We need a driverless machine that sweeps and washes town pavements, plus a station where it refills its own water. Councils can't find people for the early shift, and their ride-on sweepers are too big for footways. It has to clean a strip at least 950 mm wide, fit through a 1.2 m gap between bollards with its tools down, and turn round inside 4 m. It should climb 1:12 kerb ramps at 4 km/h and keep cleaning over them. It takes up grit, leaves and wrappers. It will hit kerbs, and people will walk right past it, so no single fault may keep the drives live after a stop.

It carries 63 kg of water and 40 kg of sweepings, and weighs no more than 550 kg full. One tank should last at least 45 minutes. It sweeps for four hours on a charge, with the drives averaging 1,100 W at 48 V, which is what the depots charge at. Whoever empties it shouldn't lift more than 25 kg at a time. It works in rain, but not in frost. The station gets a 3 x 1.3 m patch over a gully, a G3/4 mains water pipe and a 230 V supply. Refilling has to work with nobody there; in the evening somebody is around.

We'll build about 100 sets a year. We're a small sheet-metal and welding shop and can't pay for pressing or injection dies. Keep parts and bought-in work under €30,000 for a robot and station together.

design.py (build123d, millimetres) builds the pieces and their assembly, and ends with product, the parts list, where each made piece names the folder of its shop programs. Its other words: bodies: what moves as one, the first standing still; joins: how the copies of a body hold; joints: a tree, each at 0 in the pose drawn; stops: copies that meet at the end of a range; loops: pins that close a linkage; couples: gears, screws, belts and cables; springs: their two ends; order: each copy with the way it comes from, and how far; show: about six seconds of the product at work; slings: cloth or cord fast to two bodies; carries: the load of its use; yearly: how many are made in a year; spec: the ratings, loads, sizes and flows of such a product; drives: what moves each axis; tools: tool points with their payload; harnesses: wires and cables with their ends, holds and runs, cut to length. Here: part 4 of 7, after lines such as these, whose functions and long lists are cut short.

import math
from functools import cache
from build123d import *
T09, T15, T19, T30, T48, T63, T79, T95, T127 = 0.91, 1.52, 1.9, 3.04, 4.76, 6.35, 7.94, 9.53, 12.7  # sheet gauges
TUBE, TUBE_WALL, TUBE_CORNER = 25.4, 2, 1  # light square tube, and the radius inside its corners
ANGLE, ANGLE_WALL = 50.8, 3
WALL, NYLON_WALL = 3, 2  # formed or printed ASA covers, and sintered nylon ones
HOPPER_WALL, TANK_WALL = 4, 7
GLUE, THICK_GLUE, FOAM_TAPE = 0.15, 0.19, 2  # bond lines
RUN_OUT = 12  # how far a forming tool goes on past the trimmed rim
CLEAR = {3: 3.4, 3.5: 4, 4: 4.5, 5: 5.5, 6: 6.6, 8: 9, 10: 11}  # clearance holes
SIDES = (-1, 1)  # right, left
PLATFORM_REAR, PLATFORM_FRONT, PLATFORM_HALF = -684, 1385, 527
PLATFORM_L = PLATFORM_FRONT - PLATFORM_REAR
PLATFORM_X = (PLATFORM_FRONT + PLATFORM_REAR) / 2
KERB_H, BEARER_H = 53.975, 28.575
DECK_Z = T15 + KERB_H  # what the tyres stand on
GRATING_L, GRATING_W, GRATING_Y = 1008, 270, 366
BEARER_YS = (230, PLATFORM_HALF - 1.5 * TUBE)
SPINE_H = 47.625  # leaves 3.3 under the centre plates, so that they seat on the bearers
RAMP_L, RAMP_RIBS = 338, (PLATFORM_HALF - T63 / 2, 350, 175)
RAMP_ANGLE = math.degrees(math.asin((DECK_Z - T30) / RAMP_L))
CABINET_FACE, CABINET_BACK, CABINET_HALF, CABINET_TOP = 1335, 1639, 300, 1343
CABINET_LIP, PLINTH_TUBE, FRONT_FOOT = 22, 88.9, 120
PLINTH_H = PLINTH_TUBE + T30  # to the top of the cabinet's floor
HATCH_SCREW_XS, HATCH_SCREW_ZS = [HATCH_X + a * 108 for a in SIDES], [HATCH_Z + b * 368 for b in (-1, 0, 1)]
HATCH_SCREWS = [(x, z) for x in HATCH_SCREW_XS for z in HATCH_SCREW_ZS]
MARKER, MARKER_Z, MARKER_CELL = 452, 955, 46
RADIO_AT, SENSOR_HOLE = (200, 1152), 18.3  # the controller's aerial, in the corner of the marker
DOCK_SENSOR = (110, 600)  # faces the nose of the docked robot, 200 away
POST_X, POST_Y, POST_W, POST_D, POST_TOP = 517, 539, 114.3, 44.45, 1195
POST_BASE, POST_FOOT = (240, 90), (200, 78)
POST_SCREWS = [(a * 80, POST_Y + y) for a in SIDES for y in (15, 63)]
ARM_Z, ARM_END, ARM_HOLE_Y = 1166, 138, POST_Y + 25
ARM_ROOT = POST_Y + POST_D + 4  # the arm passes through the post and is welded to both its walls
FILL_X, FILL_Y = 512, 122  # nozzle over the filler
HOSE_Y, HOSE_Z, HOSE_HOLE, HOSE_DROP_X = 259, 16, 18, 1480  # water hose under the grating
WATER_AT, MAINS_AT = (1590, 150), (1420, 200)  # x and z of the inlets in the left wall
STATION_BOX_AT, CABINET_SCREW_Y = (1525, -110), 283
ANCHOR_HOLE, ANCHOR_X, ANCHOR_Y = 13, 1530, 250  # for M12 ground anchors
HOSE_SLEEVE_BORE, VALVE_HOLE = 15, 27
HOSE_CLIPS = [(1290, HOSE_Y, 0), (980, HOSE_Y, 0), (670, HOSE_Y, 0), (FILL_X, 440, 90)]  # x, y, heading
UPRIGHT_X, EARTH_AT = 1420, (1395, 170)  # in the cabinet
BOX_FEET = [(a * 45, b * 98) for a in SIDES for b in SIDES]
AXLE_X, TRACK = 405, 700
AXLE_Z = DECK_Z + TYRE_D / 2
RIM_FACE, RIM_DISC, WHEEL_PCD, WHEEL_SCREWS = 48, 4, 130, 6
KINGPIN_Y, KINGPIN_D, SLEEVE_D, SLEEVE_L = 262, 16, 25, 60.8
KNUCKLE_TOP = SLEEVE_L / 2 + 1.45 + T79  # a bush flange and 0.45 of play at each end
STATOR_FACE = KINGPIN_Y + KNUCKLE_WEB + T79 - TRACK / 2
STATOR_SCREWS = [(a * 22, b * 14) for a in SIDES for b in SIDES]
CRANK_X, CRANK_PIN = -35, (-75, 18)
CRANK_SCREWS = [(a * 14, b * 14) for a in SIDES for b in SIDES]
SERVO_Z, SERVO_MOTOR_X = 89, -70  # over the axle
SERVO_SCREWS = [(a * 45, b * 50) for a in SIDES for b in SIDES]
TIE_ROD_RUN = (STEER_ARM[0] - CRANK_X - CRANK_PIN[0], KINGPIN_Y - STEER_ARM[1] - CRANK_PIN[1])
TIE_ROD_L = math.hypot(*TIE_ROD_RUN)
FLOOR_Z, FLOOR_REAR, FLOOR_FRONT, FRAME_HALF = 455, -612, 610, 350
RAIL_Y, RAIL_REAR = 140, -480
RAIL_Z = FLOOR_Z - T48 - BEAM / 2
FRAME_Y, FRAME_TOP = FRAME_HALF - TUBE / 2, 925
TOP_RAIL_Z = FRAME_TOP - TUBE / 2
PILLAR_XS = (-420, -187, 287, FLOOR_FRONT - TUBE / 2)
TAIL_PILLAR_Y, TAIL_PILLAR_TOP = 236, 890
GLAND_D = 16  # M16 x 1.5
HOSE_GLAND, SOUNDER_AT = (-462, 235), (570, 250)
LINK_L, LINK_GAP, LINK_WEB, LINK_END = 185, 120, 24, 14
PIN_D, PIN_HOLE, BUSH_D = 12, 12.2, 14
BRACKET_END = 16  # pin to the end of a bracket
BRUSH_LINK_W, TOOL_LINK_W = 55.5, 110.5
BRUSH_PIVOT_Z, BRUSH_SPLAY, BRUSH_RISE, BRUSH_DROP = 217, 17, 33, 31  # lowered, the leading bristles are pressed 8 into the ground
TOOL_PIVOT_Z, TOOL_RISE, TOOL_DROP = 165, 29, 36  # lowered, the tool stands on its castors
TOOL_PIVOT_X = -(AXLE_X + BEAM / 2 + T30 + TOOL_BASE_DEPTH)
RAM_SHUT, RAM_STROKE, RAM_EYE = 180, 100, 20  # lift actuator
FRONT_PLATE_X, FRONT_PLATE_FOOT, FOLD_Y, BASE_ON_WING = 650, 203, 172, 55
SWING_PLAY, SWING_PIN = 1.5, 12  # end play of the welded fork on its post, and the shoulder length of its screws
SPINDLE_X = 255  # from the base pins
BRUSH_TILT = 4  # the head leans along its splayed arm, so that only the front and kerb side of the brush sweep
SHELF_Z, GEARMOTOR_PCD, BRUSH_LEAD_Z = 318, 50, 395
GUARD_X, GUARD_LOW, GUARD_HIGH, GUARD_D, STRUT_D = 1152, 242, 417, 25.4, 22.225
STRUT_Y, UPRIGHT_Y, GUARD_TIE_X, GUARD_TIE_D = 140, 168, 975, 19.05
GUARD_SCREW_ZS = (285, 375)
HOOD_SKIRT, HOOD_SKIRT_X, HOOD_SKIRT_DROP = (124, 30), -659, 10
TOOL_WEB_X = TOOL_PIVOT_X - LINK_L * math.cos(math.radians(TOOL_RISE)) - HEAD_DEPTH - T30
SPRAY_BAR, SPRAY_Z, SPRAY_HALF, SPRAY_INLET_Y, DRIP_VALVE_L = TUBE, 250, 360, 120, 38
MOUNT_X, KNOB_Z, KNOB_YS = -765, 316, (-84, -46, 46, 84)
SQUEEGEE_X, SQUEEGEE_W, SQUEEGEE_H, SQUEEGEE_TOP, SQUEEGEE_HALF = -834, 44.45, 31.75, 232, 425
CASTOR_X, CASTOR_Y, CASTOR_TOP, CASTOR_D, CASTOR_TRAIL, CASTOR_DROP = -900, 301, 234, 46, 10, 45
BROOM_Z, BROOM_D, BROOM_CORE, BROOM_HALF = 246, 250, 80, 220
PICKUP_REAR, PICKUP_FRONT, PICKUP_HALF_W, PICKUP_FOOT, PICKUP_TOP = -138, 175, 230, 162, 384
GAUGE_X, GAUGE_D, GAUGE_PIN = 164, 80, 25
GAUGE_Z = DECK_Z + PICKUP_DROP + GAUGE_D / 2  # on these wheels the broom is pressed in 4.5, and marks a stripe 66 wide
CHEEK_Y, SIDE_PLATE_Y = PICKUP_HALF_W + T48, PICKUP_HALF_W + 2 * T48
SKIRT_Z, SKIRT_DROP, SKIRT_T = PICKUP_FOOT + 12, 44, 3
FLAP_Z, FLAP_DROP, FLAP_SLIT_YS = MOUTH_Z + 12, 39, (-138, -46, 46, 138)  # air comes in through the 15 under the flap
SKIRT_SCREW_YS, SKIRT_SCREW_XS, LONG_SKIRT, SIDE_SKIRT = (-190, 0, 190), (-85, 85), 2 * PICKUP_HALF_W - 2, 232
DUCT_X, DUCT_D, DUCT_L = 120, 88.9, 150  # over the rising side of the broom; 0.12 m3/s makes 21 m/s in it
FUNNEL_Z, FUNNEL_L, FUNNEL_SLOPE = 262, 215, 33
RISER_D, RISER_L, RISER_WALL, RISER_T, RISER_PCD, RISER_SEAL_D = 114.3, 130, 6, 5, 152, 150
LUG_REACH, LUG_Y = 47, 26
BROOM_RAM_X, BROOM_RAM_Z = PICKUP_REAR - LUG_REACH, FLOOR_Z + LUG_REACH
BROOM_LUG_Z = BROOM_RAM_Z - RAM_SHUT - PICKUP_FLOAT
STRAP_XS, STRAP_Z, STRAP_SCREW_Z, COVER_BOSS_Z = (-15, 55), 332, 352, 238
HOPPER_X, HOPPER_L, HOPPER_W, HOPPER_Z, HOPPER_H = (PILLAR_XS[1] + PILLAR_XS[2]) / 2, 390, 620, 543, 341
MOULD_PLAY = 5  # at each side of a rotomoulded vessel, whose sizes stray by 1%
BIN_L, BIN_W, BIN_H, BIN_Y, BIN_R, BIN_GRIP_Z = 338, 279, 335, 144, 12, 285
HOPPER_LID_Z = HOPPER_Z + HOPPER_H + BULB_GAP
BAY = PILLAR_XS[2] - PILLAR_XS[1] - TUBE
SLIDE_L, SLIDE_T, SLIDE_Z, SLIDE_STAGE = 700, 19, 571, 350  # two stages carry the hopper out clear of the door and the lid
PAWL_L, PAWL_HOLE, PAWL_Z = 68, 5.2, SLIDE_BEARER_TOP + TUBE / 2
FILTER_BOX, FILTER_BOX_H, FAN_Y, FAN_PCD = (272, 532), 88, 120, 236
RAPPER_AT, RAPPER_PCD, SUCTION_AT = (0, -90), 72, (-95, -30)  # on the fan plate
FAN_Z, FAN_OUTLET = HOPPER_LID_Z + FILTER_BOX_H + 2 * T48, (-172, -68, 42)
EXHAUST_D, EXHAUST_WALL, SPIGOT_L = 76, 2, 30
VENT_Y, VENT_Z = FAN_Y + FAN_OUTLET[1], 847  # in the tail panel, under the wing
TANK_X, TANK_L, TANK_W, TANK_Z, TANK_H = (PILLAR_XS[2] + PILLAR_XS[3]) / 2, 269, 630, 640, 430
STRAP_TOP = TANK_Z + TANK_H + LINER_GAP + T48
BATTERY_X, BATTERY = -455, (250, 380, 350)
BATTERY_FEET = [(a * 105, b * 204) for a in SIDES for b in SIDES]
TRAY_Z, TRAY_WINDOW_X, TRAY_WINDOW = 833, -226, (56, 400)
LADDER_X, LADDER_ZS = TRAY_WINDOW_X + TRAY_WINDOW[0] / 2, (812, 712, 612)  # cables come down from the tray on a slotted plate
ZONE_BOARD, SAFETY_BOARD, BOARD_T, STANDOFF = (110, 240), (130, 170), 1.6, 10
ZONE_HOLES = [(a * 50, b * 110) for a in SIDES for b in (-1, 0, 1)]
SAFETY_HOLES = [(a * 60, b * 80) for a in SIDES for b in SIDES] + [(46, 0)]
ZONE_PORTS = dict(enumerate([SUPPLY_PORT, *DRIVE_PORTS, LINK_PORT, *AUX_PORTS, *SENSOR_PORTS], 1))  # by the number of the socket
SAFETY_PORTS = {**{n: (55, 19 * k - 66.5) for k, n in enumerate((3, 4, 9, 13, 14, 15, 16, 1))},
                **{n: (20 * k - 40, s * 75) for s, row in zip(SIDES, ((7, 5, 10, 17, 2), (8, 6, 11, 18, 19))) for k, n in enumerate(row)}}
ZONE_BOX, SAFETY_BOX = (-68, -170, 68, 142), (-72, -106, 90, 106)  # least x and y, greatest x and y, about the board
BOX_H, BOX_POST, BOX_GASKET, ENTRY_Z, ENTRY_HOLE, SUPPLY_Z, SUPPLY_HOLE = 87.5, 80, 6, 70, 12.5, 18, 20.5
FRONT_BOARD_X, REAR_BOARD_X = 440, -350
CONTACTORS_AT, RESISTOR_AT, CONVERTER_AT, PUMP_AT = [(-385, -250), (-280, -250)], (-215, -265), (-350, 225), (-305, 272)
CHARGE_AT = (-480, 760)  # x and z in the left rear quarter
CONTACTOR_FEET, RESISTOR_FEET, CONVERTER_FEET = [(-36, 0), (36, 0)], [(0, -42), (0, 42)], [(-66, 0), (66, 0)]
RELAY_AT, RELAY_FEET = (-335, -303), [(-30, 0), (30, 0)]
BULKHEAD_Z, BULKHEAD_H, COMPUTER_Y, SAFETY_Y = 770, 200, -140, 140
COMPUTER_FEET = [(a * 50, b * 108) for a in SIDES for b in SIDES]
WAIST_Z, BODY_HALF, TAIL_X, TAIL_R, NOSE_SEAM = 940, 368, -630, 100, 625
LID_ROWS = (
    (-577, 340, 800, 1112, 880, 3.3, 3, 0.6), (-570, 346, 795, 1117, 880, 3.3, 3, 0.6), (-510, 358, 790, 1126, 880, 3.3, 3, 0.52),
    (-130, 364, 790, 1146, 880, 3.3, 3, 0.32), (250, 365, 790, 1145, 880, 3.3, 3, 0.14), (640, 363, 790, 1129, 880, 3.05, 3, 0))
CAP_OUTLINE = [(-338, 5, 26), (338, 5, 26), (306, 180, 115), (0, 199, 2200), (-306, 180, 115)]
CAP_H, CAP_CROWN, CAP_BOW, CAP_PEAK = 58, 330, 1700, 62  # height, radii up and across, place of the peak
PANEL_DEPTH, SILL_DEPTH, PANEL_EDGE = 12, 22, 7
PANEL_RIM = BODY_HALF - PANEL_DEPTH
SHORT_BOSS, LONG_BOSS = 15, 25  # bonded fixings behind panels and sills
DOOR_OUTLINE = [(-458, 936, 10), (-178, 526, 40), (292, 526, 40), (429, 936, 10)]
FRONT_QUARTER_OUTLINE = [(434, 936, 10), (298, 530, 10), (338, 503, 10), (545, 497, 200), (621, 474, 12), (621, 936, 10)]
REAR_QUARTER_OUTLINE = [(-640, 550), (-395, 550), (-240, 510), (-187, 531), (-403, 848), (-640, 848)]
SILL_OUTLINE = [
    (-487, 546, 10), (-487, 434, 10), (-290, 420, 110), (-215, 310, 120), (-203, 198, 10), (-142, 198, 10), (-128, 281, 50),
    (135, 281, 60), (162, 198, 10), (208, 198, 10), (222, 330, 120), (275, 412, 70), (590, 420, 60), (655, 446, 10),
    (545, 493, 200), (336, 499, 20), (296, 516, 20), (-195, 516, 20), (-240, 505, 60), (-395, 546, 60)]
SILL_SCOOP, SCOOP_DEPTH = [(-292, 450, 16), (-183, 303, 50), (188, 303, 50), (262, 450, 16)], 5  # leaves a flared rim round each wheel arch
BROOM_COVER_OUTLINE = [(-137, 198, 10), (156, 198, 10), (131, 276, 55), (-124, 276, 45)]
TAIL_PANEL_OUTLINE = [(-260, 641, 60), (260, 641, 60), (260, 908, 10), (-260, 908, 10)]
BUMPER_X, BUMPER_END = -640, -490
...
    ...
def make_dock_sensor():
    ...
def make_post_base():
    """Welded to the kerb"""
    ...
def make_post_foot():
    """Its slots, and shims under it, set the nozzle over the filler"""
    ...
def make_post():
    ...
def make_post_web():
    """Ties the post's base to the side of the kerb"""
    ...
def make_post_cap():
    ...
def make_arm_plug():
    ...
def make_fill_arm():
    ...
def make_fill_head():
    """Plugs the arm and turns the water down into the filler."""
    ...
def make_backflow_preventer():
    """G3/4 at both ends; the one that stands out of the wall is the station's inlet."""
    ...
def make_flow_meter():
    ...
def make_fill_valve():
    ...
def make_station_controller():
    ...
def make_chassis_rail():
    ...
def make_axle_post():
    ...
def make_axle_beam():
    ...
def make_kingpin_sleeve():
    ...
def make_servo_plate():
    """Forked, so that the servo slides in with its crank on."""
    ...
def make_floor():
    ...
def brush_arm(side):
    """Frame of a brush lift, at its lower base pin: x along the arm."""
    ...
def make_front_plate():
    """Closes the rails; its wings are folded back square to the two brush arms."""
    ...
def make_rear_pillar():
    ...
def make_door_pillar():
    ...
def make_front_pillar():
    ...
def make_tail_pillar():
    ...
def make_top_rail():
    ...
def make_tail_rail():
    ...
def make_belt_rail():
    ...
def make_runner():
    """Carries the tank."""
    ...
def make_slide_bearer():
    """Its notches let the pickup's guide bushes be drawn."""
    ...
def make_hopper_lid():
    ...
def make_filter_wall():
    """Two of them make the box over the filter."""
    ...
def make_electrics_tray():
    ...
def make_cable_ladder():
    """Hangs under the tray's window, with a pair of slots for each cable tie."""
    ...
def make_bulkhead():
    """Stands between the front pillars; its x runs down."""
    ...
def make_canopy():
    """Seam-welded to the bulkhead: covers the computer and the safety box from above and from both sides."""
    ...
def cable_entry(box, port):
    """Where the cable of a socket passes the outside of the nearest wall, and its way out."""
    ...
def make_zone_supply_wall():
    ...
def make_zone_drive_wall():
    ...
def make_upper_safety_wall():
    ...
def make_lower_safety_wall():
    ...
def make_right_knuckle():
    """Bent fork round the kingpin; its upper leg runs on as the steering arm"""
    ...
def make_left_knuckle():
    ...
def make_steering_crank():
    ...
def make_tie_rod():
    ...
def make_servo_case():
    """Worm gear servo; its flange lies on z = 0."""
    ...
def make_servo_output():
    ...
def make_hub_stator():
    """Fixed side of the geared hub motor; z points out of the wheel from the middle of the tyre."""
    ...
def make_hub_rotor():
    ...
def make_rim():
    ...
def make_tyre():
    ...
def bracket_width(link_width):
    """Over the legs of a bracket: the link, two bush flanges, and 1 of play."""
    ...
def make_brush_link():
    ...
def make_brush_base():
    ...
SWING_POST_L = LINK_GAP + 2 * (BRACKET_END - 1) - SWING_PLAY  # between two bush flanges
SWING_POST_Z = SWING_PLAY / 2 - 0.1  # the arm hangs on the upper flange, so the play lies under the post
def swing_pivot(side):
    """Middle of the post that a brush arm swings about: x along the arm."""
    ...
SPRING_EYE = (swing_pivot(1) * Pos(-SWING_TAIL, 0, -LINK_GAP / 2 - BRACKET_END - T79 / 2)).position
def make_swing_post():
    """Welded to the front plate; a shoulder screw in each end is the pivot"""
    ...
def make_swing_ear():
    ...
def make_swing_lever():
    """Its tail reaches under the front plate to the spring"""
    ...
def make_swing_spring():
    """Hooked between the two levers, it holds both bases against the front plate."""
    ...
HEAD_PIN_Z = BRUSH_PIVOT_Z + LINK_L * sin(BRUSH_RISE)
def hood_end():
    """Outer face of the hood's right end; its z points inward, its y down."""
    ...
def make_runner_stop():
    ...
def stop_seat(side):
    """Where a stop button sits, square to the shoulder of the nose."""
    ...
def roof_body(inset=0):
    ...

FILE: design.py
def make_filler_plate():
    """Lies on the roof, with a dome over the antenna. The tapered end of its funnel finds the tank's grommet from 8 off."""
    r, tip = FUNNEL_D / 2, TANK_Z + TANK_H - RADOME_Z - 28
    section, axis = Plane((FILL_X, FILL_Y, RADOME_Z), x_dir=(1, 0, 0), z_dir=(0, -1, 0)), Axis((FILL_X, FILL_Y, 0), (0, 0, 1))
    with BuildPart() as filler:
        along_z(oblong(*FILLER_PLATE, 38, FILLER_AT), 1100, 1200)
        add(roof_body(-4), mode=KEEP)
        along_z(oblong(58, 58, 6, (FILLER_AT[0], 0)), 1120, RADOME_Z)
        extrude(Plane.XY.offset(RADOME_Z) * oblong(52, 52, 5, (FILLER_AT[0], 0)), amount=5, taper=20)
        along_z(discs(72, [(FILL_X, FILL_Y)]), 1120, RADOME_Z - 1)
        add(roof_body(-GLUE), mode=CUT)
        revolve(section * outline([(0, -1), (r, -1), (r, tip + 15), (r - 6, tip), (0, tip)]), axis)
        revolve(section * outline([(0, 0), (34, 0), (r - WALL, -6), (r - WALL, tip + 15), (r - 6 - WALL, tip), (0, tip)]), axis, mode=CUT)
        along_z(oblong(42, 42, 4, (FILLER_AT[0], 0)), 1120, RADOME_Z + 2, CUT)
    return filler.part


def make_antenna():
    """Stays on the tank strap and looks up through the lid, which no cable is tied to"""
    with BuildPart() as antenna:
        extrude(oblong(52, 52, 5), amount=16, taper=5)
        along_x(discs(8, [(0, 8)]), 0, 36)
    return antenna.part

def cap_body(inset=0):
    """A pillow on the sloping back of the lid: x runs across, y up the slope."""
    with BuildPart() as body:
        extrude(Plane.XY.offset(-RUN_OUT) * shrunk(outline(CAP_OUTLINE), inset - 1), amount=RUN_OUT + CAP_H + 2, taper=5)
        with BuildSketch(Plane((0, 0, CAP_H - CAP_BOW), x_dir=(0, 1, 0), z_dir=(cos(15), 0, sin(15)))):
            add(discs(2 * (CAP_CROWN - inset), [(CAP_PEAK, CAP_BOW - CAP_CROWN)]))
            add(oblong(340, 200, at=(CAP_PEAK, CAP_BOW)), mode=KEEP)
        revolve(axis=Axis((0, 0, CAP_H - CAP_BOW), (0, 1, 0)), revolution_arc=30, mode=KEEP)
        fillet([e for e in body.edges() if e.center().Z > 1 - RUN_OUT and is_crease(body.part, e)], 14 - inset)
    return body.part


def make_tail_cap():
    with BuildPart() as cap:
        add(cap_body())
        add(cap_body(WALL), mode=CUT)
        split(bisect_by=Plane.XY)
    return cap.part


def make_cap_tape():
    """Double-sided foam tape under the rim of the tail cap"""
    return plate(outline(CAP_OUTLINE), FOAM_TAPE, shrunk(outline(CAP_OUTLINE), 8))


@cache
def make_right_door():
    return formed_panel(DOOR_OUTLINE, PANEL_DEPTH)


def make_left_door():
    return other_hand(make_right_door())


@cache
def make_right_front_quarter():
    return formed_panel(FRONT_QUARTER_OUTLINE, PANEL_DEPTH)


def make_left_front_quarter():
    return other_hand(make_right_front_quarter())


def side_lamp_lead():
    return (SIDE_LAMP[0] - 20 * cos(SIDE_LAMP_TILT), SIDE_LAMP[1] - 20 * sin(SIDE_LAMP_TILT))


def sill_body(inset=0):
    with BuildPart() as body:
        add(tray(SILL_OUTLINE, SILL_DEPTH, inset))
        extrude(Plane.XY.offset(SILL_DEPTH - inset) * shrunk(outline(SILL_SCOOP), -inset / 4), amount=-SCOOP_DEPTH, taper=62, mode=CUT)
    return body.part


@cache
def make_right_sill():
    with BuildPart() as sill:
        add(sill_body())
        add(sill_body(WALL), mode=CUT)
        split(bisect_by=Plane.XY)
        along_z(discs(SIDE_LAMP_HOLE, [side_lamp_lead()]), SILL_DEPTH - WALL, SILL_DEPTH, CUT)
        along_z(slot(*SILL_DRAIN, SEAM_W), SILL_DEPTH - WALL, SILL_DEPTH, CUT)
    return sill.part


def make_left_sill():
    return other_hand(make_right_sill())


@cache
def make_right_broom_cover():
    return formed_panel(BROOM_COVER_OUTLINE, SILL_DEPTH)


def make_left_broom_cover():
    return other_hand(make_right_broom_cover())


def tail_openings():
    """For the exhaust and the rear sonars"""
    return [discs(EXHAUST_D + 1, [(-VENT_Y, VENT_Z)])] + [discs(SONAR_D + 2 * GLUE, [(s * REAR_SONAR_Y, REAR_SONAR_Z)]) for s in SIDES]


def make_tail_panel():
    with BuildPart() as panel:
        add(formed_panel(TAIL_PANEL_OUTLINE, PANEL_DEPTH))
        for opening in tail_openings():
            along_z(opening, 0, PANEL_DEPTH, CUT)
    return panel.part


@cache
def make_right_rear_quarter():
    """Sheet, bent hot round the corner of the tail."""
    with BuildPart() as quarter:
        along_z(Pos(TAIL_X, -BODY_HALF) * bent_angle(460, TAIL_R + 5, WALL, TAIL_R - WALL), 500, 860)
        along_x(outline([(-263, 636), (-226, 636), (-226, 700), (-263, 700)]), TAIL_X, TAIL_X + WALL)  # follows the tail panel's corner
        along_x(shrunk(outline(TAIL_PANEL_OUTLINE), -3), TAIL_X, TAIL_X + WALL, CUT)
        along_y(outline(REAR_QUARTER_OUTLINE), -400, 0, KEEP)
    return quarter.part


def make_left_rear_quarter():
    with BuildPart() as quarter:
        add(other_hand(make_right_rear_quarter()))
        along_y(discs(GLAND_D + 0.3, [CHARGE_AT]), BODY_HALF - WALL, BODY_HALF, CUT)  # for the charge socket
    return quarter.part


def bumper_body(inset=0):
    half, front = PANEL_RIM + SILL_DEPTH, BUMPER_END + RUN_OUT
    plan = outline([(front + 40, -half - 1.5), (front + 40, half + 1.5), (BUMPER_X, half - 3, TAIL_R + 6), (BUMPER_X, 3 - half, TAIL_R + 6)])
    with BuildPart() as body:
        extrude(Plane((front, 0, 0), x_dir=(0, -1, 0), z_dir=(-1, 0, 0)) * shrunk(outline(BUMPER_OUTLINE), inset - 2), amount=180, taper=1.5)
        along_z(shrunk(plan, inset), 400, 700, KEEP)
        fillet([e for e in body.edges() if e.center().X < front - 1 and is_crease(body.part, e)], 6 - inset)
        for width, height, z, deep in BUMPER_RECESSES:
            grow = 2 + inset * math.sqrt(2)
            mouth = oblong(width + 2 * grow, height + 2 * grow, 0.45 * height + grow, (0, z))
            extrude(Plane.YZ.offset(BUMPER_X - 2) * mouth, amount=2 + deep + inset, taper=45, mode=CUT)
    return body.part


def is_crease(solid, edge):
    """Whether the two faces at this edge meet at an angle."""
    a, b = [f.normal_at(edge @ 0.5) for f in solid.faces() if any(edge.is_same(e) for e in f.edges())]
    return a.dot(b) < 0.9


def bumper_opening():
    """What is routed out of the bumper's top, for the quarters and the frame."""
    half, rear = BODY_HALF + 1, TAIL_X - 1
    side = [(BUMPER_END + 11, half), (rear, half, TAIL_R + 1), (rear, 256, 7), (FLOOR_REAR - 2, 231, 7)]
    return outline(side + [(x, -y, *r) for x, y, *r in side[::-1]])


def make_bumper():
    with BuildPart() as bumper:
        add(bumper_body())
        add(bumper_body(WALL), mode=CUT)
        split(bisect_by=Plane.YZ.offset(BUMPER_END), keep=Keep.BOTTOM)
        along_z(bumper_opening(), 530, 700, CUT)
        along_x(discs(TAIL_LAMP_HOLE, [(0, TAIL_LAMP_Z)]), BUMPER_X, FLOOR_REAR, CUT)
    return bumper.part


def make_tail_lamp():
    with BuildPart() as lamp:
        extrude(oblong(TAIL_LAMP_L, 24, 8), amount=12, taper=12)
        along_z(discs(9), -10, 0)
    return lamp.part


def make_side_lamp():
    with BuildPart() as lamp:
        along_z(slot((-38, 0), (44, 0), 12), 0, 4)
        along_z(discs(6, [(-20, 0)]), -8, 0)
    return lamp.part


def wing_plane():
    """Top of the wing's deck, which slopes down to the rear."""
    return Plane(WING_AT, x_dir=(cos(WING_SLOPE), 0, sin(WING_SLOPE)), z_dir=(-sin(WING_SLOPE), 0, cos(WING_SLOPE)))


def make_wing_deck():
    return plate(outline(WING_OUTLINE), WING_T, discs(WING_PILOT, WING_HOLES))


def make_wing_plate():
    """Its front edge follows the bow of the tail cap, with two notches."""
    bow = discs(2 * WING_BOW_R, [(WING_BOW_X + WING_BOW_R, 0)])
    return deburred(plate(shrunk(outline(WING_OUTLINE), 4), T09, discs(3.4, WING_HOLES), bow, *[oblong(20, 30, 2, (WING_BOW_X + 6, s * 115)) for s in SIDES]))


@cache
def make_right_wing_cheek():
    slope = wing_plane()
    with BuildPart() as cheek:
        for z, half, rear in WING_LEVELS:
            with BuildSketch(Plane.XY.offset(z)):
                add(outline([(-390, -half), (-390, -264), (rear, -264), (rear, -half, 100 if z < WAIST_Z else 60)]))
        loft()
        along_y(outline(WING_SIDE), -400, -200, KEEP)
        along_z(outline([(-380, -FRAME_HALF), (-380, -250), (TAIL_X - 2, -250), (TAIL_X - 2, -FRAME_HALF, 60)]), 840, 1020, CUT)
        along_z(outline([(-380, -366), (-380, -250), (-600, -250), (-600, -338), (-560, -351), (-505, -361)]), WAIST_Z - 3, 1020, CUT)
        extrude(slope.offset(-WING_T - GLUE) * oblong(400, 649), amount=160, taper=-10, mode=CUT)  # seat of the deck
        along_y(oblong(REFLECTOR[0] + 2, REFLECTOR[1] + 2, 11, REFLECTOR_AT[::2]), -400, -REFLECTOR_AT[1], CUT)
        along_y(discs(3.8, [(x, TOP_RAIL_Z) for x in WING_SCREW_XS]), -FRAME_HALF - 16, -FRAME_HALF, CUT)
    return cheek.part


def make_reflector():
    return plate(oblong(*REFLECTOR, 10), 7)


def make_left_wing_cheek():
    return other_hand(make_right_wing_cheek())


@cache
def bonded_boss(height):
    """An M5 collar on a disc that is glued behind a panel; the disc's face is at z = height."""
    return turned([(2.5, 0), (6, 0), (6, height - 1.2), (12, height - 1.2), (12, height), (0, height), (0, 12), (2.5, 12)])


def make_hinge_base():
    """Fixed leaf of a cranked friction hinge; y points into the machine."""
    with BuildPart() as leaf:
        along_x(outline([(-5, -2), (40, -2), (40, 0), (-5, 0)]), -40, 40)
        along_x(discs(6), -40, 40)
        along_x(discs(6.4), -25.1, 25.1, CUT)
        along_x(discs(3), -40, 40)
        along_z(discs(CLEAR[5], HINGE_SCREWS), -2, 0, CUT)
    return leaf.part


def make_hinge_leaf():
    with BuildPart() as leaf:
        along_x(outline([(0, 0), (15, 0), (15, 17), (WALL + 2, 17), (WALL + 2, 55), (WALL, 55), (WALL, 15), (13, 15), (13, 2), (2, 2), (2, 4.5), (0, 4.5)]), -25, 25)
        along_x(discs(6), -25, 25)
        along_x(discs(3), -25, 25, CUT)
    return leaf.part


def make_door_catch():
    with BuildPart() as catch:
        along_z(discs(20), 0, SHORT_BOSS - T09)
        along_z(discs(5), 0, 12, CUT)
    return catch.part


def make_door_strike():
    return plate(oblong(50, 22, 3), T09)


def make_door_bar():
    """With two ribs it is welded into a frame and taped behind the door; it leads a load on the open door to the stays and hinges"""
    with BuildPart() as bar:
        box_tube(along_x, DOOR_TUBE, DOOR_TUBE, TUBE_WALL, *DOOR_BAR_XS)
    return bar.part


def make_door_rib():
    with BuildPart() as rib:
        box_tube(along_z, DOOR_TUBE, DOOR_TUBE, TUBE_WALL, DOOR_RIB_FOOT, DOOR_BAR_Z - DOOR_TUBE / 2)
    return rib.part


def make_door_tape():
    """Three strips between frame and skin, which give as the skin grows and shrinks on the steel"""
    strips = [(*DOOR_BAR_XS, DOOR_BAR_Z - DOOR_TAPE_W / 2, DOOR_BAR_Z + DOOR_TAPE_W / 2)]
    strips += [(x - DOOR_TAPE_W / 2, x + DOOR_TAPE_W / 2, DOOR_RIB_FOOT, DOOR_BAR_Z) for x in DOOR_RIB_XS]
    with BuildPart() as tape:
        for rear, front, foot, top in strips:
            along_y(outline([(rear, foot), (front, foot), (front, top), (rear, top)]), -DOOR_TAPE_T / 2, DOOR_TAPE_T / 2)
    return tape.part


def make_stay_lug():
    top = DOOR_BAR_Z - DOOR_TUBE / 2 - STAY_LUG_Z
    return plate(outline([(-6, top), (-6, -8, 4), (6, -8, 4), (6, top)]), T63, discs(5))


STAY_L = math.hypot(STAY_LUG_Z - HINGE_Z + BODY_HALF - FRAME_Y, STAY_Z - HINGE_Z - BODY_HALF + DOOR_FRAME_Y)  # eye to eye, with the door level


def make_stay_thimble():
    root = STAY_THIMBLE_D / 2
    return turned([(2.65, 0), (root + 2, 0), (root + 2, 0.8), (root, 0.8), (root, STAY_THIMBLE_H - 0.8), (root + 2, STAY_THIMBLE_H - 0.8),
                   (root + 2, STAY_THIMBLE_H), (2.65, STAY_THIMBLE_H)])


def make_door_stay():
    """A cord tied round two thimbles, as it hangs behind the shut door; 200 N on the open door's edge pull it with 170"""
    span, drop, eye = DOOR_FRAME_Y - FRAME_Y, STAY_Z - STAY_LUG_Z, STAY_THIMBLE_D + 2 * STAY_D
    foot = -(STAY_L - math.pi * span / 2 + drop) / 2
    with BuildPart() as stay:
        with BuildLine() as path:
            Line((0, 1 - eye / 2), (0, foot))
            ThreePointArc((0, foot), (span / 2, foot - span / 2), (span, foot))
            Line((span, foot), (span, 1 - eye / 2 - drop))
        with BuildSketch(Plane((0, 1 - eye / 2, 0), z_dir=(0, -1, 0))):
            Circle(STAY_D / 2)
        sweep(path=path.wire())
        along_z(discs(eye, [(0, 0), (span, -drop)]), -1.4, 1.4)
        along_z(discs(STAY_THIMBLE_D, [(0, 0), (span, -drop)]), -1.4, 1.4, CUT)
    return stay.part


def make_door_lock():
    """Hangs from z = 0, its slot toward +y. Its bolt holds the tongue while the robot is switched on, until the operator releases it"""
    z = DOOR_BAR_Z - FRAME_TOP + TUBE
    with BuildPart() as lock:
        along_z(oblong(66, 24, 3), -32, 0)
        along_y(oblong(24, 9, 1, (0, z)), -9, 12, CUT)
        along_z(discs(5, LOCK_SCREWS), -12, 0, CUT)
    return lock.part


def make_lock_tongue():
    return plate(outline([(-9, 0), (9, 0), (9, 21, 5), (-9, 21, 5)]), T30, oblong(9, 7, 1, (0, 12)))


# ======================================================================== places

UP, DOWN, FORWARD, BACK, LEFT, RIGHT = (0, 0, 1), (0, 0, -1), (1, 0, 0), (-1, 0, 0), (0, 1, 0), (0, -1, 0)


def facing(point, way, x=None):
    """Places a piece with its z along a direction."""
    return Plane(point, x_dir=x, z_dir=way).location


def point(frame, *local):
    return [round(v, 3) for v in (frame * Pos(*local or (0, 0, 0))).position]


def way(frame, local=UP):
    return [round(v, 12) for v in (frame * Pos(*local)).position - frame.position]


def lift_pins(rise):
    """Lower and upper base pin, lower and upper head pin, as (x, z) in the lift's frame."""
    x, z = LINK_L * cos(rise), LINK_L * sin(rise)
    return [(0, 0), (0, LINK_GAP), (x, z), (x, z + LINK_GAP)]


AXLES = [Pos(AXLE_X, 0, AXLE_Z), Pos(-AXLE_X, 0, AXLE_Z) * Rot(0, 0, 180)]  # the rear axle is the front one turned round
CORNERS = [(axle, s) for axle in AXLES for s in SIDES]
KINGPINS = [axle * Pos(0, s * KINGPIN_Y, 0) for axle, s in CORNERS]
WHEELS = [axle * facing((0, s * TRACK / 2, 0), (0, s, 0), (-s, 0, 0)) for axle, s in CORNERS]
SERVOS = [axle * Pos(CRANK_X, 0, SERVO_Z) for axle in AXLES]
TIE_RODS = [axle * facing((CRANK_X + CRANK_PIN[0], s * CRANK_PIN[1], KNUCKLE_TOP + 1.1), UP, (TIE_ROD_RUN[0], s * TIE_ROD_RUN[1], 0)) for axle, s in CORNERS]
LIFTS = [(brush_arm(s), BRUSH_RISE, BRUSH_LINK_W, s) for s in SIDES] + [(Pos(TOOL_PIVOT_X, 0, TOOL_PIVOT_Z) * Rot(0, 0, 180), TOOL_RISE, TOOL_LINK_W, 1)]
PINS = [[frame * facing((x, 0, z), (0, s, 0)) for x, z in lift_pins(rise)] for frame, rise, _, s in LIFTS]
BROOM_PINS = [facing((BROOM_RAM_X, 0, z), RIGHT) for z in (BROOM_RAM_Z, BROOM_LUG_Z)]
SHORT_PIN, LONG_PIN, KINGPIN_L, TIE_PIN = 65, 120, 80, 10  # shoulder lengths
SHORT_PINS = [pin * Pos(0, 0, bracket_width(BRUSH_LINK_W) / 2) for pin in PINS[0] + PINS[1]] + [pin * Pos(0, 0, LUG_Y + T63) for pin in BROOM_PINS]
LONG_PINS = [pin * Pos(0, 0, bracket_width(TOOL_LINK_W) / 2) for pin in PINS[2]]
RAMS = [frame * Rot(0, math.degrees(math.atan2(*lift_pins(rise)[3])), 0) for frame, rise, _, _ in LIFTS] + [Pos(BROOM_RAM_X, 0, BROOM_RAM_Z) * Rot(180, 0, 0)]
RAM_OUT = [math.hypot(*lift_pins(rise)[3]) - RAM_SHUT for _, rise, _, _ in LIFTS]
SPINDLES = [brush_arm(s) * Pos(x, 0, z) * Rot(0, BRUSH_TILT, 0) * Pos(SPINDLE_X - x, 0, -HEAD_PIN_Z) for s in SIDES for x, z in lift_pins(BRUSH_RISE)[2:3]]
SWING_ENDS = [swing_pivot(s) * facing((0, 0, SWING_POST_Z + end * SWING_POST_L / 2), (0, 0, end)) for s in SIDES for end in (1, -1)]
SWING_EARS = [swing_pivot(s) * facing((0, 0, end * (LINK_GAP / 2 + BRACKET_END + T79 / 2) - s * T79 / 2), (0, 0, s), FORWARD) for s in SIDES for end in (1, -1)]
HOOP = Pos(GUARD_X, 0, (GUARD_LOW + GUARD_HIGH) / 2)
BRUSH_MOTORS = [spindle * Pos(0, 0, SHELF_Z) * Rot(0, 0, turn) for spindle, turn in zip(SPINDLES, (0, 180))]
BOTH_WAYS = (Rot(0, 0, 0), Rot(180, 0, 0))
HOOD_SKIRTS = [Pos(HOOD_SKIRT_X, 0, 0) * Rot(0, 0, turn) * hood_end().offset(WALL + GLUE).location for turn in (0, 180)]
SPRAY = Pos(TOOL_WEB_X - SPRAY_BAR / 2, 0, SPRAY_Z)
BLADE = facing((SQUEEGEE_X + SQUEEGEE_W / 2, 0, SQUEEGEE_TOP - SQUEEGEE_H / 2), FORWARD, LEFT)
CASTORS = [Pos(CASTOR_X, s * CASTOR_Y, CASTOR_TOP) for s in SIDES]
BROOM_IDLER, BROOM_DRIVE = BROOM_ENDS = [facing((0, s * SIDE_PLATE_Y, BROOM_Z), (0, s, 0), FORWARD) for s in SIDES]
GAUGE_WHEELS = [facing((GAUGE_X, s * CHEEK_Y, GAUGE_Z), (0, s, 0), UP) for s in SIDES]
FUNNEL_PLATES = [facing((0, s * (PICKUP_HALF_W - 1), FUNNEL_Z), (0, -sin(FUNNEL_SLOPE), -s * cos(FUNNEL_SLOPE)), FORWARD) for s in SIDES]
LONG_SKIRTS = [facing((PICKUP_REAR, 0, SKIRT_Z), BACK, RIGHT), facing((PICKUP_FRONT, 0, FLAP_Z), FORWARD, LEFT)]
SIDE_SKIRTS = [facing((0, s * SIDE_PLATE_Y, SKIRT_Z), (0, s, 0), (-s, 0, 0)) for s in SIDES]
RISER = Pos(DUCT_X, 0, HOPPER_Z - 3 - RISER_L)
COVER_BOSSES = [facing((x, s * FRAME_HALF, COVER_BOSS_Z), (0, s, 0)) for s in SIDES for x in STRAP_XS]
SLIDES = [facing((HOPPER_X + s * BAY / 2, 0, SLIDE_Z), (-s, 0, 0), RIGHT) for s in SIDES]
FILTER_SEAT, FAN = Pos(HOPPER_X, 0, HOPPER_LID_Z), Pos(HOPPER_X, FAN_Y, FAN_Z)
RAPPER, SUCTION = (Pos(HOPPER_X + x, y, FAN_Z) for x, y in (RAPPER_AT, SUCTION_AT))
BINS = [Pos(HOPPER_X, s * BIN_Y, HOPPER_Z + HOPPER_WALL) for s in SIDES]
ANTENNA, SOUNDER = Pos(FILLER_AT[0], 0, STRAP_TOP), facing((*SOUNDER_AT, FLOOR_Z - T48), DOWN)
EXHAUST_CLIPS = [point(FAN * Pos(SPIGOT_L / 2, 0, 0), *FAN_OUTLET), (TAIL_X + 20, VENT_Y, VENT_Z)]
CHARGE = facing((CHARGE_AT[0], BODY_HALF, CHARGE_AT[1]), LEFT)
BULKHEAD = facing((FLOOR_FRONT, 0, BULKHEAD_Z), FORWARD, DOWN)
BOARDS = [(Pos(FRONT_BOARD_X, 0, FLOOR_Z), ZONE_HOLES), (Pos(REAR_BOARD_X, 0, TRAY_Z), ZONE_HOLES), (BULKHEAD * Pos(0, SAFETY_Y, 0), SAFETY_HOLES)]
BOXES = {  # place, box, sockets, and the bore of each grommet that isn't 4.8; those of spare sockets stay shut
    "Zone board-1": (BOARDS[0][0], ZONE_BOX, ZONE_PORTS, {1: 12, **dict.fromkeys(range(2, 10), 7), **dict.fromkeys((12, 13, 16, 17, 18), 0)}),
    "Zone board-2": (BOARDS[1][0], ZONE_BOX, ZONE_PORTS, {1: 12, **dict.fromkeys(range(2, 10), 7)}),
    "Safety board-1": (BOARDS[2][0], SAFETY_BOX, SAFETY_PORTS, dict.fromkeys((1, 2, 18), 7))}
ENTRIES = {(board, n): place * facing(*cable_entry(box, port)) for board, (place, box, ports, _) in BOXES.items() for n, port in ports.items()}
GROMMETS = {name: [(board, n) for board, n in ENTRIES if BOXES[board][3].get(n, 4.8) == bore]
            for name, bore in (("Supply grommet", 12), ("Drive grommet", 7), ("Signal grommet", 4.8), ("Blind grommet", 0))}
BOX_LIDS = [place * Pos(0, 0, STANDOFF + BOARD_T + BOX_POST) for place, _ in BOARDS]
PUMP, RESISTOR, CONVERTER, RELAY = Pos(*PUMP_AT, FLOOR_Z), Pos(*RESISTOR_AT, TRAY_Z), Pos(*CONVERTER_AT, TRAY_Z), Pos(*RELAY_AT, TRAY_Z)
CONTACTORS = [Pos(*at, TRAY_Z) for at in CONTACTORS_AT]
COMPUTER, STATION_BOX, PACK = BULKHEAD * Pos(0, COMPUTER_Y, 0), Pos(*STATION_BOX_AT, PLINTH_H), Pos(BATTERY_X, 0, FLOOR_Z)
UNIT_FEET = [*[("Electrics tray-1", place, CONTACTOR_FEET) for place in CONTACTORS], ("Electrics tray-1", RESISTOR, RESISTOR_FEET),
             ("Electrics tray-1", CONVERTER, CONVERTER_FEET), ("Bulkhead-1", COMPUTER, COMPUTER_FEET), ("Cabinet floor-1", STATION_BOX, BOX_FEET),
             ("Electrics tray-1", RELAY, RELAY_FEET)]
FLANKS = [facing((0, s * PANEL_RIM, 0), (0, s, 0), FORWARD) for s in SIDES]
SHORT_BOSSES = [
    *[facing((PILLAR_XS[0], s * FRAME_HALF, z), (0, s, 0)) for s in SIDES for z in QUARTER_BOSS_ZS],
    *[facing((x, s * FRAME_HALF, z), (0, s, 0)) for s in SIDES for x, z in [(PILLAR_XS[3], z) for z in QUARTER_BOSS_ZS] + [(QUARTER_BOSS_X, TOP_RAIL_Z)]],
    *[facing((FLOOR_REAR, s * TAIL_PILLAR_Y, z), BACK) for s in SIDES for z in TAIL_BOSS_ZS]]
LONG_BOSSES = [
    *[facing((x, s * FRAME_HALF, SILL_BOSS_Z), (0, s, 0)) for s in SIDES for x in PILLAR_XS[:3]],
    *[facing((FLOOR_REAR, s * TAIL_PILLAR_Y, z), BACK) for s in SIDES for z in BUMPER_BOSS_ZS]]
HINGES = [Pos(x, s * BODY_HALF, HINGE_Z) * Rot(0, 0, 90 + 90 * s) for s in SIDES for x in HINGE_XS]
CATCHES = [facing((CATCH_X, s * FRAME_HALF, TOP_RAIL_Z), (0, s, 0), FORWARD) for s in SIDES]
LOCKS = [Pos(LOCK_X, s * FRAME_Y, FRAME_TOP - TUBE) * Rot(0, 0, 90 - 90 * s) for s in SIDES]
STAY_PINS, STAY_LUGS = ([facing((x, s * y, z), BACK, RIGHT) for s in SIDES for x in STAY_XS] for y, z in ((FRAME_Y, STAY_Z), (DOOR_FRAME_Y, STAY_LUG_Z)))
RADARS = [*[facing((SIDE_RADAR_X, s * (PANEL_RIM + SILL_DEPTH - WALL - GLUE), SILL_BOSS_Z), (0, -s, 0), FORWARD) for s in SIDES],
          facing((SENSOR_POCKETS[1][3] - WALL - GLUE, 0, FRONT_RADAR_Z), BACK, RIGHT), facing((TAIL_X + WALL + GLUE, 0, REAR_RADAR_Z), FORWARD, LEFT)]
SIDE_LAMPS = [facing((SIDE_LAMP[0], s * (PANEL_RIM + SILL_DEPTH + THICK_GLUE), SIDE_LAMP[1]), (0, s, 0), (cos(SIDE_LAMP_TILT), 0, sin(SIDE_LAMP_TILT))) for s in SIDES]
TAIL_LAMP = facing((BUMPER_X + TAIL_RECESS, 0, TAIL_LAMP_Z), BACK, LEFT)
HEADLAMPS = [facing((LAMP_BACK, s * LAMP_Y, LAMP_Z), FORWARD) for s in SIDES]
SONARS = [facing((SONAR_X, s * SONAR_Y, SONAR_Z), FORWARD) for s in SIDES] + [facing((TAIL_X - 12, s * REAR_SONAR_Y, REAR_SONAR_Z), BACK) for s in SIDES]
CAMERAS = [Pos(pocket[3], 0, z) for pocket, z in zip(SENSOR_POCKETS, CAMERA_ZS)]
LIDAR = Pos(LIDAR_X, 0, LIDAR_Z)
LID_BACK = facing((LID_ROWS[0][0], 0, WAIST_Z), (-1, 0, LID_ROWS[0][-1]), RIGHT)
WATER, MAINS = (facing((x, CABINET_HALF - T19, z), RIGHT, BACK) for x, z in (WATER_AT, MAINS_AT))
HOSE_SLEEVES = [((PLATFORM_FRONT - TUBE, HOSE_Y, HOSE_Z), BACK), ((FILL_X, PLATFORM_HALF - 2 * TUBE, HOSE_Z), RIGHT)]
CABINET_JOINTS = [facing((PLATFORM_FRONT, s * CABINET_SCREW_Y, HOSE_Z), BACK) for s in SIDES]
PAWL = facing((PILLAR_XS[2], TUBE - FRAME_HALF, PAWL_Z), RIGHT, FORWARD)
WELD_NUTS = {  # the sheet that bears each nut, and its place behind it
    "Small weld nut": [
        *[("Top rail-" + k, facing((x, s * FRAME_Y, FRAME_TOP - TUBE), DOWN)) for k, s in zip("12", SIDES) for x in (TANK_X, NOSE_TAB_X)],
        *[(sheet, unit * facing((x, y, -T30), DOWN)) for sheet, unit, feet in UNIT_FEET for x, y in feet],
        *[("Broom housing-1", place * facing((y, 0, -T30), DOWN)) for place in LONG_SKIRTS for y in SKIRT_SCREW_YS]],
    "Servo nut": [(f"Servo plate-{a}", servo * facing((x, y, -T48), DOWN)) for a, servo in enumerate(SERVOS, 1) for x, y in SERVO_SCREWS],
    "Knob nut": [("Squeegee mount-1", facing((MOUNT_X + T30, y, KNOB_Z), FORWARD)) for y in KNOB_YS],
    "Large weld nut": [
        *[("Floor-1", PACK * facing((x, y, -T48), DOWN)) for x, y in BATTERY_FEET],
        *[("Front plate-1", facing((FRONT_PLATE_X - T63, s * STRUT_Y, z), BACK)) for s in SIDES for z in GUARD_SCREW_ZS]]}

if __name__ == "__main__":
    stops = [stop_seat(s) for s in SIDES]
    wing = wing_plane().location

    assembly = Compound(children=[
        Pos(PLATFORM_X, 0, 0) * make_platform_pan(),  # Platform pan-1

        Pos(PLATFORM_X, TUBE / 2 - PLATFORM_HALF, T15 + KERB_H / 2) * make_right_kerb(),  # Right kerb-1
        Pos(PLATFORM_X, PLATFORM_HALF - TUBE / 2, T15 + KERB_H / 2) * make_left_kerb(),  # Left kerb-1
        *[facing((PLATFORM_FRONT, s * (PLATFORM_HALF - TUBE / 2), T15 + KERB_H / 2), FORWARD, LEFT) * make_kerb_cap() for s in SIDES],  # Kerb cap
        *[Pos(PLATFORM_X + s * (PLATFORM_L - TUBE) / 2, 0, T15 + KERB_H / 2) * make_end_kerb() for s in SIDES],  # End kerb
        *[Pos(PLATFORM_X, s * y, T15 + BEARER_H / 2) * make_bearer() for s in SIDES for y in BEARER_YS],  # Bearer
        Pos(PLATFORM_X, 0, T15 + SPINE_H / 2) * make_spine(),  # Spine-1
        *[Pos(PLATFORM_X + s * (GRATING_L + 1) / 2, 0, DECK_Z) * Rot(180, 0, 0) * make_centre_plate() for s in SIDES],  # Centre plate
        *[Pos(PLATFORM_X + a * (GRATING_L + 1) / 2, s * GRATING_Y, T15 + BEARER_H) * make_grating() for s in SIDES for a in SIDES],  # Grating
        Pos(PLATFORM_REAR, 0, DECK_Z - T30) * Rot(0, -RAMP_ANGLE, 0) * make_ramp_plate(),  # Ramp plate-1
        *[facing((PLATFORM_REAR, s * y + T63 / 2, 0), RIGHT, FORWARD) * make_ramp_rib() for s in SIDES for y in RAMP_RIBS],  # Ramp rib
        Pos(POST_X, 0, 0) * make_post_base(),  # Post base-1
        Pos(POST_X, 0, T127) * make_post_foot(),  # Post foot-1
        *[Pos(POST_X + x, y, T127 + T63) * cap_screw(8, 16) for x, y in POST_SCREWS],  # Post screw
        Pos(POST_X, POST_Y + POST_D / 2, 0) * make_post(),  # Post-1
        *[facing((POST_X + s * (POST_BASE[0] / 2 - 10) - T63 / 2, 0, 0), FORWARD, LEFT) * make_post_web() for s in SIDES],  # Post web
        Pos(POST_X, POST_Y + POST_D / 2, POST_TOP) * make_post_cap(),  # Post cap-1
        Pos(FILL_X, 0, ARM_Z) * make_fill_arm(),  # Fill arm-1
        facing((FILL_X, ARM_ROOT, ARM_Z), LEFT, FORWARD) * make_arm_plug(),  # Arm plug-1
        Pos(FILL_X, FILL_Y, ARM_Z) * make_fill_head(),  # Fill head-1
        facing((FILL_X, ARM_END + 9, ARM_Z - TUBE / 2), DOWN) * tapping_screw(3.5, 9.5),  # Fill head screw-1
        Pos(CABINET_BACK, 0, 0) * Rot(0, 0, 90) * make_plinth(),  # Plinth-1
        Pos(PLATFORM_FRONT + TUBE / 2, 0, PLINTH_TUBE / 2) * make_plinth_beam(),  # Plinth beam-1
        Pos(ANCHOR_X, 0, 0) * make_plinth_sole(),  # Plinth sole-1
        *[place * make_kerb_sleeve() for place in CABINET_JOINTS],  # Kerb sleeve
        *[place * Pos(0, 0, -TUBE) * make_plinth_sleeve() for place in CABINET_JOINTS],  # Plinth sleeve
        *[place * Pos(0, 0, TUBE) * cap_screw(8, 45) for place in CABINET_JOINTS],  # Cabinet screw
        Pos(0, 0, PLINTH_TUBE) * make_cabinet_floor(),  # Cabinet floor-1
        Location() * make_cabinet_body(),  # Cabinet body-1
        *[facing((x, CABINET_HALF - T19, 0), RIGHT, FORWARD) * make_hatch_bar() for x in HATCH_SCREW_XS],  # Hatch bar
        Pos(UPRIGHT_X, 0, 0) * make_cabinet_upright(),  # Cabinet upright-1
        Pos(0, 0, CABINET_TOP - T19) * make_cabinet_roof(),  # Cabinet roof-1
        facing((CABINET_FACE, 0, (CABINET_TOP + FRONT_FOOT) / 2), FORWARD, LEFT) * make_cabinet_front(),  # Cabinet front-1
        facing((0, CABINET_HALF + T19, 0), RIGHT, FORWARD) * make_cabinet_hatch(),  # Cabinet hatch-1
        *[facing((x, CABINET_HALF + T19, z), LEFT) * button_screw(4, 8) for x, z in HATCH_SCREWS],  # Hatch screw
        facing((CABINET_FACE - T19, 0, MARKER_Z), FORWARD, LEFT) * make_marker_plate(),  # Marker plate-1
        facing((CABINET_FACE - T19 - T09, 0, MARKER_Z), FORWARD, LEFT) * make_marker_mask(),  # Marker mask-1
        facing((CABINET_FACE - T19, *RADIO_AT), BACK) * make_station_aerial(),  # Station aerial-1
        facing((CABINET_FACE, *DOCK_SENSOR), BACK) * make_dock_sensor(),  # Dock sensor-1
        *[facing((CABINET_FACE + T19, *at), FORWARD) * panel_nut(18, 24) for at in (RADIO_AT, DOCK_SENSOR)],  # Sensor nut
        WATER * make_backflow_preventer(),  # Backflow preventer-1
        WATER * facing((0, 0, -T19), DOWN) * panel_nut(26.4, 36),  # Inlet nut-1
        WATER * Pos(0, 0, 100) * make_flow_meter(),  # Flow meter-1
        WATER * Pos(0, 0, 170) * make_fill_valve(),  # Fill valve-1
        *[Pos(x, y, 0) * Rot(0, 0, heading) * make_hose_clip() for x, y, heading in HOSE_CLIPS],  # Hose clip
        *[facing(*end) * hose_liner(HOSE_HOLE, HOSE_SLEEVE_BORE, 2 * TUBE) for end in HOSE_SLEEVES],  # Hose sleeve
        Pos(HOSE_DROP_X, HOSE_Y, PLINTH_H) * hose_liner(VALVE_HOLE, VALVE_HOLE - 4, 5),  # Hose grommet-1
        Pos(*EARTH_AT, PLINTH_H) * make_earth_stud(),  # Earth stud-1
        STATION_BOX * make_station_controller(),  # Station controller-1

        Pos(0, 0, FLOOR_Z - T48) * make_floor(),  # Floor-1
        *[Pos(0, s * RAIL_Y, RAIL_Z) * make_chassis_rail() for s in SIDES],  # Chassis rail
        Location() * make_front_plate(),  # Front plate-1
        *[axle * Pos(0, s * RAIL_Y, 0) * make_axle_post() for axle, s in CORNERS],  # Axle post
        *[axle * make_axle_beam() for axle in AXLES],  # Axle beam
        *[kingpin * make_kingpin_sleeve() for kingpin in KINGPINS],  # Kingpin sleeve
        *[axle * Pos(0, 0, SERVO_Z - T48) * make_servo_plate() for axle in AXLES],  # Servo plate
        *[Pos(PILLAR_XS[0], s * FRAME_Y, 0) * make_rear_pillar() for s in SIDES],  # Rear pillar
        *[Pos(x, s * FRAME_Y, 0) * make_door_pillar() for x in PILLAR_XS[1:3] for s in SIDES],  # Door pillar
        *[Pos(PILLAR_XS[3], s * FRAME_Y, 0) * make_front_pillar() for s in SIDES],  # Front pillar
        *[Pos(FLOOR_REAR + TUBE / 2, s * TAIL_PILLAR_Y, 0) * make_tail_pillar() for s in SIDES],  # Tail pillar
        *[Pos(0, s * FRAME_Y, TOP_RAIL_Z) * make_top_rail() for s in SIDES],  # Top rail
        Pos(FLOOR_REAR + TUBE / 2, 0, TAIL_PILLAR_TOP + TUBE / 2) * make_tail_rail(),  # Tail rail-1
        *[Pos(0, s * FRAME_Y, HINGE_Z - 2 - TUBE / 2) * make_belt_rail() for s in SIDES],  # Belt rail
        *[Pos(PILLAR_XS[2 + end] + (0.5 - end) * TUBE, 0, TANK_Z - ANGLE_WALL) * Rot(0, 0, 180 * end) * make_runner() for end in (0, 1)],  # Runner
        *[facing((HOPPER_X + s * BAY / 2, 0, SLIDE_Z), (s, 0, 0), (0, s, 0)) * make_slide_bearer() for s in SIDES],  # Slide bearer
        *[facing((TANK_X + a * (TANK_L / 2 - 10), s * (TANK_W / 2 + MOULD_PLAY + T30 / 2) + T30 / 2, TANK_Z), RIGHT, FORWARD) * make_runner_stop() for a in SIDES for s in SIDES],  # Runner stop
        Pos(HOPPER_X, 0, HOPPER_LID_Z) * make_hopper_lid(),  # Hopper lid-1
        *[FILTER_SEAT * Pos(0, 0, T48) * Rot(0, 0, turn) * make_filter_wall() for turn in (0, 180)],  # Filter wall
        Pos(0, 0, TRAY_Z - T30) * make_electrics_tray(),  # Electrics tray-1
        facing((LADDER_X, 0, 0), FORWARD, LEFT) * make_cable_ladder(),  # Cable ladder-1
        BULKHEAD * Pos(0, 0, -T30) * make_bulkhead(),  # Bulkhead-1
        Pos(FLOOR_FRONT, 0, BULKHEAD_Z + BULKHEAD_H / 2 - 5) * Rot(180, 0, 0) * make_canopy(),  # Canopy-1
        *[place * make_zone_supply_wall() for place, _ in BOARDS[:2]],  # Zone supply wall
        *[place * make_zone_drive_wall() for place, _ in BOARDS[:2]],  # Zone drive wall
        BOARDS[2][0] * make_upper_safety_wall(),  # Upper safety wall-1
        BOARDS[2][0] * make_lower_safety_wall(),  # Lower safety wall-1
        *[swing_pivot(s) * Pos(0, 0, SWING_POST_Z) * make_swing_post() for s in SIDES],  # Swing post
        *[place * weld_nut(5) for _, place in WELD_NUTS["Small weld nut"]],  # Small weld nut
        *[place * weld_nut(6) for _, place in WELD_NUTS["Servo nut"]],  # Servo nut
        *[place * weld_nut(6) for _, place in WELD_NUTS["Knob nut"]],  # Knob nut
        *[place * weld_nut(8) for _, place in WELD_NUTS["Large weld nut"]],  # Large weld nut

        *[kingpin * flip * Pos(0, 0, SLEEVE_L / 2) * flanged_bush(KINGPIN_D, 16) for kingpin in KINGPINS for flip in BOTH_WAYS],  # Kingpin bush
        *[kingpin * make_right_knuckle() for kingpin in KINGPINS[::2]],  # Right knuckle
        *[kingpin * make_left_knuckle() for kingpin in KINGPINS[1::2]],  # Left knuckle
        *[kingpin * Pos(0, 0, KNUCKLE_TOP) * shoulder_screw(KINGPIN_D, KINGPIN_L) for kingpin in KINGPINS],  # Kingpin
        *[kingpin * facing((0, 0, KNUCKLE_TOP - KINGPIN_L), DOWN) * lock_nut(12) for kingpin in KINGPINS],  # Kingpin nut
        *[wheel * make_hub_stator() for wheel in WHEELS],  # Hub stator
        *[wheel * make_hub_rotor() for wheel in WHEELS],  # Hub rotor
        *[wheel * facing((x, y, STATOR_FACE - T79), DOWN) * button_screw(8, 16) for wheel in WHEELS for x, y in STATOR_SCREWS],  # Stator screw
        *[wheel * make_rim() for wheel in WHEELS],  # Rim
        *[wheel * make_tyre() for wheel in WHEELS],  # Tyre
        *[wheel * Pos(x, y, RIM_FACE + RIM_DISC) * button_screw(8, 16) for wheel in WHEELS for x, y in circle_of(WHEEL_PCD, WHEEL_SCREWS)],  # Wheel screw
        *[servo * make_servo_case() for servo in SERVOS],  # Servo case
        *[servo * make_servo_output() for servo in SERVOS],  # Servo output
        *[servo * Pos(x, y, 8) * cap_screw(6, 20) for servo in SERVOS for x, y in SERVO_SCREWS],  # Servo screw
        *[axle * Pos(CRANK_X, 0, KNUCKLE_TOP - T79) * make_steering_crank() for axle in AXLES],  # Steering crank
        *[axle * facing((CRANK_X + x, y, KNUCKLE_TOP - T79), DOWN) * button_screw(6, 16) for axle in AXLES for x, y in CRANK_SCREWS],  # Crank screw
        *[rod * make_tie_rod() for rod in TIE_RODS],  # Tie rod
        *[rod * facing((x, 0, 0), DOWN) * flanged_bush(PIN_D, 8) for rod in TIE_RODS for x in (0, TIE_ROD_L)],  # Tie rod bush
        *[rod * Pos(x, 0, TIE_PIN - 1.1) * shoulder_screw(PIN_D, TIE_PIN) for rod in TIE_RODS for x in (0, TIE_ROD_L)],  # Tie rod pin
        *[rod * facing((x, 0, -1.1 - T79), DOWN) * make_counter_nut() for rod in TIE_RODS for x in (0, TIE_ROD_L)],  # Counter nut

        *[brush_arm(s) * make_brush_base() for s in SIDES],  # Brush base
        *[place * make_swing_ear() for place in SWING_EARS[::2]],  # Swing ear
        *[place * make_swing_lever() for place in SWING_EARS[1::2]],  # Swing lever
        *[end * facing((0, 0, 1.1), DOWN) * flanged_bush(PIN_D, 8) for end in SWING_ENDS],  # Swing bush
        *[end * Pos(0, 0, SWING_PIN) * shoulder_screw(PIN_D, SWING_PIN) for end in SWING_ENDS],  # Swing pin
        facing((SPRING_EYE.X, 0, SPRING_EYE.Z), LEFT, UP) * make_swing_spring(),  # Swing spring-1
        *[brush_arm(s) * Pos(0, 0, z) * Rot(0, -BRUSH_RISE, 0) * flip * make_brush_link() for s in SIDES for z, flip in zip((0, LINK_GAP), BOTH_WAYS)],  # Brush link
